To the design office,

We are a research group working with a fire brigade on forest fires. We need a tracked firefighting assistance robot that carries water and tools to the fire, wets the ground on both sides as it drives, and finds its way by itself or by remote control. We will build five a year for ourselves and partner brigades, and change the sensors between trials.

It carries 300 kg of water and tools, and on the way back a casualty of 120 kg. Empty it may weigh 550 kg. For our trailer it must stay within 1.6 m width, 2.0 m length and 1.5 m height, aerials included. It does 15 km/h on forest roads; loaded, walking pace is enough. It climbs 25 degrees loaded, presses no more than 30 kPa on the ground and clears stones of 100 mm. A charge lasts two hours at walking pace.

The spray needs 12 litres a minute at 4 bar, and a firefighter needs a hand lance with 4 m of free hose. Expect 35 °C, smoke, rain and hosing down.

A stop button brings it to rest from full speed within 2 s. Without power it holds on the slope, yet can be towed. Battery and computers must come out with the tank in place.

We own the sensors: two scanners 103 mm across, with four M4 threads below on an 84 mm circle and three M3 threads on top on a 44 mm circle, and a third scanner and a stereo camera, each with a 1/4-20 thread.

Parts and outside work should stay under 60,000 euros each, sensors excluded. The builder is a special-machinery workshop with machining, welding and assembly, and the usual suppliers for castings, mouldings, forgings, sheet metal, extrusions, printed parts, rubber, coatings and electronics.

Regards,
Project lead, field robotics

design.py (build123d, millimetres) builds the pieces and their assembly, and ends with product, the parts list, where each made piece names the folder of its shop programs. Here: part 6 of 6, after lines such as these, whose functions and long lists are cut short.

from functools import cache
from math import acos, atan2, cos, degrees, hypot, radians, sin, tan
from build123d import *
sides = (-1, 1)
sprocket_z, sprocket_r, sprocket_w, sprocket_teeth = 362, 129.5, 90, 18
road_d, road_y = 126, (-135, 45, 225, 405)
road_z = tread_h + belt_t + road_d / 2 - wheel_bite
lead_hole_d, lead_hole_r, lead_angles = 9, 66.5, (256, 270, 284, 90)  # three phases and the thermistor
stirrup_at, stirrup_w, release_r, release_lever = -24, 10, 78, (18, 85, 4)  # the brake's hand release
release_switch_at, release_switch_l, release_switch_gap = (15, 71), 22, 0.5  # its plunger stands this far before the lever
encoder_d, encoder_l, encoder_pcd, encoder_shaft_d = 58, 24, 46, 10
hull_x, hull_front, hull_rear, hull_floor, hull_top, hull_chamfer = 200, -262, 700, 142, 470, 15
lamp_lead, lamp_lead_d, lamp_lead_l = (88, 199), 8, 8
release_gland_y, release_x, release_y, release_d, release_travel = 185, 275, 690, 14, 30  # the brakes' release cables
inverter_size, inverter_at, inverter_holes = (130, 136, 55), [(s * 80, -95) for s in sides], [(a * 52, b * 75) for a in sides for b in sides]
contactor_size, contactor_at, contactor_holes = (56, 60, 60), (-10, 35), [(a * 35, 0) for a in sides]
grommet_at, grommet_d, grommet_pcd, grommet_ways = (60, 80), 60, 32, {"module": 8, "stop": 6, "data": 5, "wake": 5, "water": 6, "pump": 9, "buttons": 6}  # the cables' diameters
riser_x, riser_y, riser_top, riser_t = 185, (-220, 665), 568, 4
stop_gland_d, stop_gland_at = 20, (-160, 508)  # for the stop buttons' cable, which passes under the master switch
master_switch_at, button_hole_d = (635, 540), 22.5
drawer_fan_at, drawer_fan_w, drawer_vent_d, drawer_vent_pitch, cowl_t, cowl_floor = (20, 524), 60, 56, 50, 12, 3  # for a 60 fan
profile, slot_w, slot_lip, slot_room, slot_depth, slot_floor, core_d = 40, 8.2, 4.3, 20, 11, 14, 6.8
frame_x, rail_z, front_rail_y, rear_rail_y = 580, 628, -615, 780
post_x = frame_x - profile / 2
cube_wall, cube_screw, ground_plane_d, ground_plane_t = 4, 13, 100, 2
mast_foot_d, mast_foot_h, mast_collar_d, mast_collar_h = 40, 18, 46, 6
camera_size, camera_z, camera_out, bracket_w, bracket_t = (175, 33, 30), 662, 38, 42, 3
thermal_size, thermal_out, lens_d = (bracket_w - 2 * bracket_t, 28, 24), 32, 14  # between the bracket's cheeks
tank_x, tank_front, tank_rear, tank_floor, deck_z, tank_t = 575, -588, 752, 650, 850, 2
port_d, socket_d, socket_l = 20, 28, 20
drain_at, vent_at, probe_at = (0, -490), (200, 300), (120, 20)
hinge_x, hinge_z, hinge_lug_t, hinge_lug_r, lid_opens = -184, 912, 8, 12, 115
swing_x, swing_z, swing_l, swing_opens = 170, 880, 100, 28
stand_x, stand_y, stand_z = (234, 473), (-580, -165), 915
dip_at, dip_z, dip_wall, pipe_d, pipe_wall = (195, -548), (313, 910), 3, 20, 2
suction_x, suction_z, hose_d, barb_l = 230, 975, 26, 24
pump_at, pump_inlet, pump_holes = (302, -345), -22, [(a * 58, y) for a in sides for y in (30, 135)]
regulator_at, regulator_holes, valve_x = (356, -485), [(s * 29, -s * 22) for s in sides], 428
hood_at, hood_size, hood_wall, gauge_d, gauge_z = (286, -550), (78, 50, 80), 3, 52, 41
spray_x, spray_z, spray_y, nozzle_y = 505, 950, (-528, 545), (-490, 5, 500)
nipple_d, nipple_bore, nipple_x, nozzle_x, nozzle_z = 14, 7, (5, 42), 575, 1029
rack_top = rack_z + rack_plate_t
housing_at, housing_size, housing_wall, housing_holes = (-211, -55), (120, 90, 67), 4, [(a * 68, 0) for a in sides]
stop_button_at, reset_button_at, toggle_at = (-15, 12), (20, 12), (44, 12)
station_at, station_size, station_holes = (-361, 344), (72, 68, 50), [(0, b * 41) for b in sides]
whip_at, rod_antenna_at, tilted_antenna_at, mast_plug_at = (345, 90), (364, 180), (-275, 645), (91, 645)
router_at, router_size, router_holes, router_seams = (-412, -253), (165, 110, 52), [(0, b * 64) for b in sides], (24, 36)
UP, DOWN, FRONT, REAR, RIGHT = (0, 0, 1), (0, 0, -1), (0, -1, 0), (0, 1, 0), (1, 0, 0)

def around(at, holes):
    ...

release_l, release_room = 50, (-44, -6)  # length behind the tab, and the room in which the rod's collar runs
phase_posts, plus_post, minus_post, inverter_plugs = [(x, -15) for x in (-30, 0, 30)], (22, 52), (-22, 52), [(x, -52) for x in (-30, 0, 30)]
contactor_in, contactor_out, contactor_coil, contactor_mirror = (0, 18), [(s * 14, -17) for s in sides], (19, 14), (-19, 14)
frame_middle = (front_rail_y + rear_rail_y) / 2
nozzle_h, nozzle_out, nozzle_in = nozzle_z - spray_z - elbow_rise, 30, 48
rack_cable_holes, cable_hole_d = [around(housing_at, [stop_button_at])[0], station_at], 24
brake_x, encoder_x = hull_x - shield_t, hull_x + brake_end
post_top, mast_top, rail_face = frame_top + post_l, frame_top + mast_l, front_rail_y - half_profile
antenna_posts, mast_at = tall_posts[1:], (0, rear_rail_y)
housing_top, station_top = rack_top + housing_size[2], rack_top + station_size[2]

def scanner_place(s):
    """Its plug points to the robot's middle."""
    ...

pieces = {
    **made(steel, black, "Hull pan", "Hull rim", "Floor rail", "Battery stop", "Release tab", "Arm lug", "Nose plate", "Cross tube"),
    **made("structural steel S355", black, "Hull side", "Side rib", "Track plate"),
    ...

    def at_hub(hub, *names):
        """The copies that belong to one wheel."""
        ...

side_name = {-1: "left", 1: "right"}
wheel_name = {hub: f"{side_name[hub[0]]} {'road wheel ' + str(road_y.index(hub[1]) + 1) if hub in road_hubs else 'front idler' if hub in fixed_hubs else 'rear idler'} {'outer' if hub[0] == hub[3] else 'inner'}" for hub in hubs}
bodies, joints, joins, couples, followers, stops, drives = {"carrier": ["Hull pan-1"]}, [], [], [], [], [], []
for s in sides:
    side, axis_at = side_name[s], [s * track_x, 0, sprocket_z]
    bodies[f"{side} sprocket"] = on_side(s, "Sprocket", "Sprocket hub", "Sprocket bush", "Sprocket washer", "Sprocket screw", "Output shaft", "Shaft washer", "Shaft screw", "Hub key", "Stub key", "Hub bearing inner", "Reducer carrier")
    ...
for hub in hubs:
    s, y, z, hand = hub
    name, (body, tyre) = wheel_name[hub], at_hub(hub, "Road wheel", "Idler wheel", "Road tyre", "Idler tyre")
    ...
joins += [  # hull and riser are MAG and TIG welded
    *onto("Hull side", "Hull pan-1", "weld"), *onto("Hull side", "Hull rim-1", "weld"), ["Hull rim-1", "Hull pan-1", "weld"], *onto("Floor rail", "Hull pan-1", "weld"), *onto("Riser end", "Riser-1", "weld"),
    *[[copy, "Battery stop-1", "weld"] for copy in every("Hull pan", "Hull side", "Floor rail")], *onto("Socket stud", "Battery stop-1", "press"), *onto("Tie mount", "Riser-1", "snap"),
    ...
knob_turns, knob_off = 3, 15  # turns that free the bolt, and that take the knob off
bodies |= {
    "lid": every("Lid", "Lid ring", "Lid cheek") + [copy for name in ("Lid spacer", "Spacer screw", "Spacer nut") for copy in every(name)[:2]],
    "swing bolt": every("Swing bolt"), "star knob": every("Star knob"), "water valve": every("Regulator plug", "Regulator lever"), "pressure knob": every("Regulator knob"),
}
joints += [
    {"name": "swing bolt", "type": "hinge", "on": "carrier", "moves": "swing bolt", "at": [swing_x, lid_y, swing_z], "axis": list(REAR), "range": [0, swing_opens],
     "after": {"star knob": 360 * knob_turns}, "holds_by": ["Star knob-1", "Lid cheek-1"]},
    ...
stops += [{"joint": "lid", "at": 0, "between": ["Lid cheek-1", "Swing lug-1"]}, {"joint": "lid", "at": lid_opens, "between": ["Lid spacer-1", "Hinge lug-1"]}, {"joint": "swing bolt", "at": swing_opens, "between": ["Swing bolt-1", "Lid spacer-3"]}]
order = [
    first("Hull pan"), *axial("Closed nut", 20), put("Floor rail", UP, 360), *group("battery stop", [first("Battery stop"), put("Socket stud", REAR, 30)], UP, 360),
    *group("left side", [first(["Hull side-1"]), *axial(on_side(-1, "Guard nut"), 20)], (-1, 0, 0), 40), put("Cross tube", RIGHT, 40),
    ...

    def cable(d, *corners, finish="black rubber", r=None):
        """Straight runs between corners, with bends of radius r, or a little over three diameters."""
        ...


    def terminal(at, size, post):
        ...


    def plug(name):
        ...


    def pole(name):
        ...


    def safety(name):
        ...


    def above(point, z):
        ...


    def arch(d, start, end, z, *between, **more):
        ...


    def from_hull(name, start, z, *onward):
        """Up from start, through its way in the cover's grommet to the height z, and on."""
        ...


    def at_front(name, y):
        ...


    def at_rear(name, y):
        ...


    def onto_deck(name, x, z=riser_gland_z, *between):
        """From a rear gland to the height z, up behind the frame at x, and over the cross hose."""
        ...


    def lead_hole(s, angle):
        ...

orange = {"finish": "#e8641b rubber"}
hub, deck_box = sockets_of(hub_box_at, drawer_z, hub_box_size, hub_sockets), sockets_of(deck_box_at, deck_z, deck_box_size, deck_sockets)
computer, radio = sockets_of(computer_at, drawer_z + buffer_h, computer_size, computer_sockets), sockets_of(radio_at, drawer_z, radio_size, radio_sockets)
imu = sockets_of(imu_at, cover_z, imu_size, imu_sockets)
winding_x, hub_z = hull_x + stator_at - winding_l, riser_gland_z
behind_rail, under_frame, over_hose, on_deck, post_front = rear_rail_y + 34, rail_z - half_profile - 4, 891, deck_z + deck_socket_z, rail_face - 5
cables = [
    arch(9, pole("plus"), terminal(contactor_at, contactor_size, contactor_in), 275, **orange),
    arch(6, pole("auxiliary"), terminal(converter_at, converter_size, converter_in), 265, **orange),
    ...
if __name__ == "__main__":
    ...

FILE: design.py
    for k, s in enumerate(sides):
        at = lambda post: terminal(inverter_at[k], inverter_size, post)
        can, sensor, thermistor = inverter_plugs[::s]
        leads = sorted((lead_hole(s, a) for a in lead_angles[:3]), key=lambda hole: -hole[1])
        switch = (s * (encoder_x - release_switch_l), release_switch_at[1], sprocket_z - s * release_switch_at[0])
        probe_y, lamp_x, lamp_z = lead_hole(s, lead_angles[3])[0], s * lamp_lead[0], lamp_lead[1]
        cables += [
            arch(8, terminal(contactor_at, contactor_size, contactor_out[k]), at(plus_post), 240, **orange),
            arch(8, pole(f"{side_name[s]} minus"), at(minus_post), 295, **orange),
            *[cable(8, at(post), above(at(post), z), (s * 160, y, z), (s * winding_x, y, z), **orange) for post, (y, z) in zip(phase_posts[::s], leads)],
            cable(4, (s * winding_x, probe_y, sprocket_z), (s * 100, probe_y, sprocket_z), (s * 100, 30, 415), above(at(thermistor), 415), at(thermistor)),
            cable(5, (s * (encoder_x - encoder_l), 0, sprocket_z), (s * 80, 0, sprocket_z), (s * 80, 0, 402), above(at(sensor), 402), at(sensor)),
            arch(5, plug("can"), at(can), 227 + 3 * s, (s * 12 + 20, -60, 227 + 3 * s)),
            cable(4, (s * encoder_x, 38, 330), (s * 110, 38, 330), (s * 110, 38, 296), above(plug(f"{side_name[s]} brake"), 270), plug(f"{side_name[s]} brake")),
            cable(3, switch, (s * 100, *switch[1:]), above(safety(f"{side_name[s]} switch"), switch[2]), safety(f"{side_name[s]} switch")),
            cable(4, (lamp_x, hull_front + lamp_lead_l, lamp_z), (lamp_x, -225, lamp_z), (lamp_x, -225, 240), (plug("lamps")[0], -195, 240), above(plug("lamps"), 240), plug("lamps")),
            cable(5, *[(s * x, y, sprocket_z) for x, y in ((brake_x + stirrup_at, release_r), (80, release_r), (80, release_gland_y), (release_x, release_gland_y), (release_x, release_y - release_l))], r=50),
        ]
    switch_lead, pump_lead_y = (-riser_x + 25, master_switch_at[0] - 11, master_switch_at[1]), -151
    stop_lead_x, stop_lead_z = stop_gland_at
    cables += [
        from_hull("module", plug("module"), hub("module")[2], hub("module", 60), hub("module")),
        from_hull("stop", safety("stop"), radio("stop")[2], radio("stop", 85), radio("stop")),
        from_hull("data", plug("data"), 514, (-20, 60, 514), radio("data", 75), radio("data")),

        from_hull("wake", pole("wake"), 552, (-165, 100, 552), (-165, 560, 552), (switch_lead[0], 600, switch_lead[2]), switch_lead),  # along the wall, clear of the drawer
        from_hull("water", plug("water"), 516, (150, 110, 516), (150, 540, hub_z), *onto_deck("water", 185, 550), deck_box("water", 110), deck_box("water")),
        from_hull("pump", plug("pump"), 540, (168, 125, 540), (168, 540, hub_z), *onto_deck("pump", 215), (pump_at[0], -60, 885), (pump_at[0], pump_lead_y, 885),
                  (pump_at[0], pump_lead_y, suction_z), (pump_at[0], pump_at[1] + 165, suction_z)),
        cable(grommet_ways["buttons"], safety("buttons"), above(safety("buttons"), 300), (15, grommet_at[1], 330), above(grommet_at, 430), above(grommet_at, stop_lead_z), (40, 45, stop_lead_z),
              (stop_lead_x, 45, stop_lead_z), (stop_lead_x, 750, stop_lead_z), *[(-280, y, z) for y, z in ((behind_rail, stop_lead_z), (behind_rail, over_hose), (690, over_hose))],
              (deck_box("buttons", 85)[0], 380, on_deck), deck_box("buttons", 85), deck_box("buttons")),
        cable(8, hub("deck"), hub("deck", 78), (-135, hub("deck", 78)[1], hub_z), (-135, 540, hub_z), *onto_deck("deck", -225, 465, (-165, behind_rail, 465)), deck_box("hub", 110), deck_box("hub")),
        cable(3, radio("tilted antenna"), radio("tilted antenna", 65), (-128, 420, 510), (-128, 600, 510), *onto_deck("tilted antenna", -250), (*tilted_antenna_at, over_hose), (*tilted_antenna_at, rack_top - 12)),
        cable(3, radio("rack whip"), radio("rack whip", 65), (-122, 420, 545), (-122, 604, 545), *onto_deck("rack whip", 300, 500, (-45, behind_rail, 500)), (whip_at[0], 500, 885), (*whip_at, 885), (*whip_at, rack_top - 12)),
        cable(3, hub("rear antenna"), hub("rear antenna", 65), (106, 420, hub_z), (106, 606, hub_z), at_rear("rear antenna", 620), at_rear("rear antenna", behind_rail + 14),
              (-300, behind_rail + 14, 600), (-post_x, behind_rail - 10, 600), (-post_x, behind_rail - 10, 1100), (-post_x + 40, behind_rail - 10, 1125), (-post_x + 40, rear_rail_y, post_top + 20),
              (-post_x, rear_rail_y, post_top + 20), (-post_x, rear_rail_y, post_top + profile + ground_plane_t)),
        cable(3, hub("fan"), hub("fan", 65), (112, 425, 545), (112, 615, 545), (70, 645, 545), (drawer_fan_at[0] + drawer_fan_w / 2, 645, 545)),
        cable(6, hub("computer"), hub("computer", 25), computer("hub", 25), computer("hub")),
        cable(5, radio("computer"), radio("computer", 25), computer("radio", 25), computer("radio")),
        cable(5, radio("hub"), radio("hub", 60), hub("radio", 60), hub("radio")),
        cable(4, imu("hub"), imu("hub", 30), (12, 30, 501), hub("inertial unit", 65), hub("inertial unit")),
        cable(5, hub("camera"), hub("camera", 150), at_front("camera", -110), at_front("camera", -290), (-240, -365, 545), (-310, -380, 620), (-310, tank_front - 4.5, 620), (-310, tank_front - 4.5, 657),
              (-270, front_rail_y, 647), (-60, front_rail_y, 647), (-40, -630, camera_z + 15), (-40, rail_face - camera_out + camera_size[1] / 2, camera_z + 15)),
        cable(3, hub("thermal"), hub("thermal", 65), (10, 100, 540), at_front("thermal", -110), at_front("thermal", -290), (240, -365, 545), (310, -380, under_frame), (310, front_rail_y, under_frame),
              (40, front_rail_y - 15, under_frame), (10, rail_face - 8, under_frame - 4), (10, rail_face - 8, rail_z - 7), (10, rail_face - thermal_out + thermal_size[1] / 2, rail_z - 7)),
    ]
    for s, aerial_name, aerial_socket in ((-1, "whip", radio), (1, "front antenna", hub)):
        name = f"{side_name[s]} scanner"
        socket, clear_of_shield = ((scanner_place(s) * Pos(-reach, 0, 11)).position for reach in (66, 112))
        aerial_end = [(s * (frame_x + 16), front_rail_y, post_top + 20), (s * post_x, front_rail_y, post_top + 20), (s * post_x, front_rail_y, post_top + profile + ground_plane_t)] if s > 0 else \
            [(s * (frame_x + 12), front_rail_y, post_top + 4), (s * (post_x + 17), front_rail_y, post_top + 4)]
        sag = [(-268, -270, 584), (-332, -270, 515), (-400, -270, 590)] if s < 0 else [(265, -270, under_frame - 8)]
        cables += [
            cable(7, hub(name), hub(name, 215), at_front(name, -110), at_front(name, -278), (s * 215, -278, hub_z), (s * 265, -278, under_frame), (s * 460, -278, under_frame),
                  (s * 460, -590, under_frame), (s * 505, post_front, 590), (s * post_x, post_front, 660), (s * post_x, post_front, 995), (s * 528, post_front, 1035),
                  (clear_of_shield.X, clear_of_shield.Y, 1065), clear_of_shield, socket),
            cable(3, aerial_socket(aerial_name), aerial_socket(aerial_name, 65), at_front(aerial_name, 60), at_front(aerial_name, -270), (s * 215, -270, hub_z + 10), *sag, (s * 466, -270, under_frame),
                  (s * 466, -590, under_frame), (s * 511, post_front, 586), (s * (post_x + 6), post_front, 656), (s * (post_x + 6), post_front, 995),
                  (s * (frame_x + 5), post_front, 1025), (s * (frame_x + 5), front_rail_y, 1060), *aerial_end),
        ]
    stop_x, stop_y = rack_cable_holes[0]
    mast_socket, router_side = (mast_at[0], mast_at[1] - 66, mast_top + profile + mast_foot_h + 11), router_at[0] + router_size[0] / 2 - 8
    cables += [
        cable(6, (stop_x, stop_y, housing_top - 38), (stop_x, stop_y, on_deck), (deck_box("front stop")[0], -10, on_deck), deck_box("front stop")),
        *[cable(2, (x, y, housing_top - 18), (x, y, 962), (stop_x + 4, y + k * 6, 958), (stop_x + 4, y + k * 6, on_deck), deck_box(name, 65), deck_box(name))
          for k, name, (x, y) in zip(sides, ("reset", "mode"), around(housing_at, [reset_button_at, toggle_at]))],
        cable(5, (*station_at, station_top - 38), (*station_at, on_deck), deck_box("rear stop", 80), deck_box("rear stop")),
        cable(6, (router_side, router_at[1], deck_z + 8), (-305, router_at[1], deck_z + 8), deck_box("router", 200), deck_box("router")),
        cable(3, (*rod_antenna_at, rack_top - 12), (*rod_antenna_at, 896), (250, -100, 896), (-290, -100, 896), (-295, router_at[1] - 20, deck_z + 8), (router_side, router_at[1] - 20, deck_z + 8)),
        cable(4, (valve_x, regulator_at[1] + 15, 985), (valve_x, -440, 985), (415, -410, 920), (415, -155, 920), (415, -155, on_deck), (415, *deck_box("valve")[1:]), deck_box("valve")),
        cable(4, (hood_at[0], hood_at[1] + 13, stand_z + gauge_z), (hood_at[0], -518, stand_z + gauge_z), (268, -500, 930), (290, -410, 922), (403, -410, 922), (403, -155, 922), (403, -155, on_deck),
              (403, *deck_box("gauge")[1:]), deck_box("gauge")),
        cable(4, (*probe_at, deck_z + socket_l + 20), (*probe_at, 915), (80, 50, 915), deck_box("probe", 180), deck_box("probe")),
        cable(5, (*mast_plug_at, rack_top - 12), (*mast_plug_at, 885), deck_box("mast", 150), deck_box("mast")),
        # the spare length of the mast scanner's lead hangs in two loops, tied under the mast's head
        cable(5, mast_socket, (0, 690, mast_socket[2]), (-42, 712, 1060), (-52, 718, 1000), (-52, 718, 880), (-35, 752, 880), (-35, 752, 975), (0, 752, mast_top + 35), (45, 752, 990), (45, 752, 880),
              (45, 810, 880), (10, 810, 880), (10, 810, 1005), (45, 810, 1005), (55, mast_plug_at[1], rack_top + 41), (mast_plug_at[0] - 13, mast_plug_at[1], rack_top + 41)),
    ]

    leading_hubs = [(s, road_y[0], road_z, s) for s in sides]
    product = {
        "name": "Tracked firefighting assistance robot",
        "yearly": 5,
        "pieces": pieces,
        "bodies": bodies,
        "joins": joins,
        "joints": joints,
        "couples": couples,
        "followers": followers,
        "stops": stops,
        "drives": drives,
        "order": order,
        "cables": cables,
        "rolls": {"along": list(FRONT), "wheels": [[wheel_name[hub], *at_hub(hub, "Road tyre")] for hub in leading_hubs], "driven_by": wheel_name[leading_hubs[0]]},
        "tools": [{"on": "Tub-1", "at": [0, frame_middle, (tank_floor + deck_z) / 2], "payload_kg": 300}],
        "show": [
            {"move": {"star knob": 360 * knob_turns, "water valve": 90}, "seconds": 0.4},
            {"move": {"swing bolt": swing_opens}, "seconds": 0.2},
            {"move": {"lid": lid_opens}, "seconds": 0.7},
            {"move": {"lid": 0}, "seconds": 0.7},
            {"move": {"swing bolt": 0}, "seconds": 0.2},
            {"move": {"star knob": 0, "water valve": 0}, "seconds": 0.4},
            {"light": True, "move": {"left sprocket": 540, "right sprocket": 540}, "seconds": 2},
            {"move": {"right sprocket": 720}, "seconds": 0.6},
            {"move": {"left sprocket": 180, "right sprocket": 360}, "seconds": 1.2},
        ],
        "carries": [{"on": ["Rack plate-1"], "newtons": 1200}, {"on": ["Tub-1"], "newtons": 3400}],  # a casualty, and a tank full to the brim
        "spec": {
            "grams": 420000,
            "volts": 100,
            "loads": [{"joint": "left sprocket", "newton_metres": 500}],
            "flows": [{"of": "water", "bar": 4, "in": [*dip_at, dip_z[0] + 30], "out": [nozzle_x + nozzle_out, nozzle_y[0], nozzle_z], "open": {"water valve": 0}, "shut": {"water valve": 90}}],
        },
    }
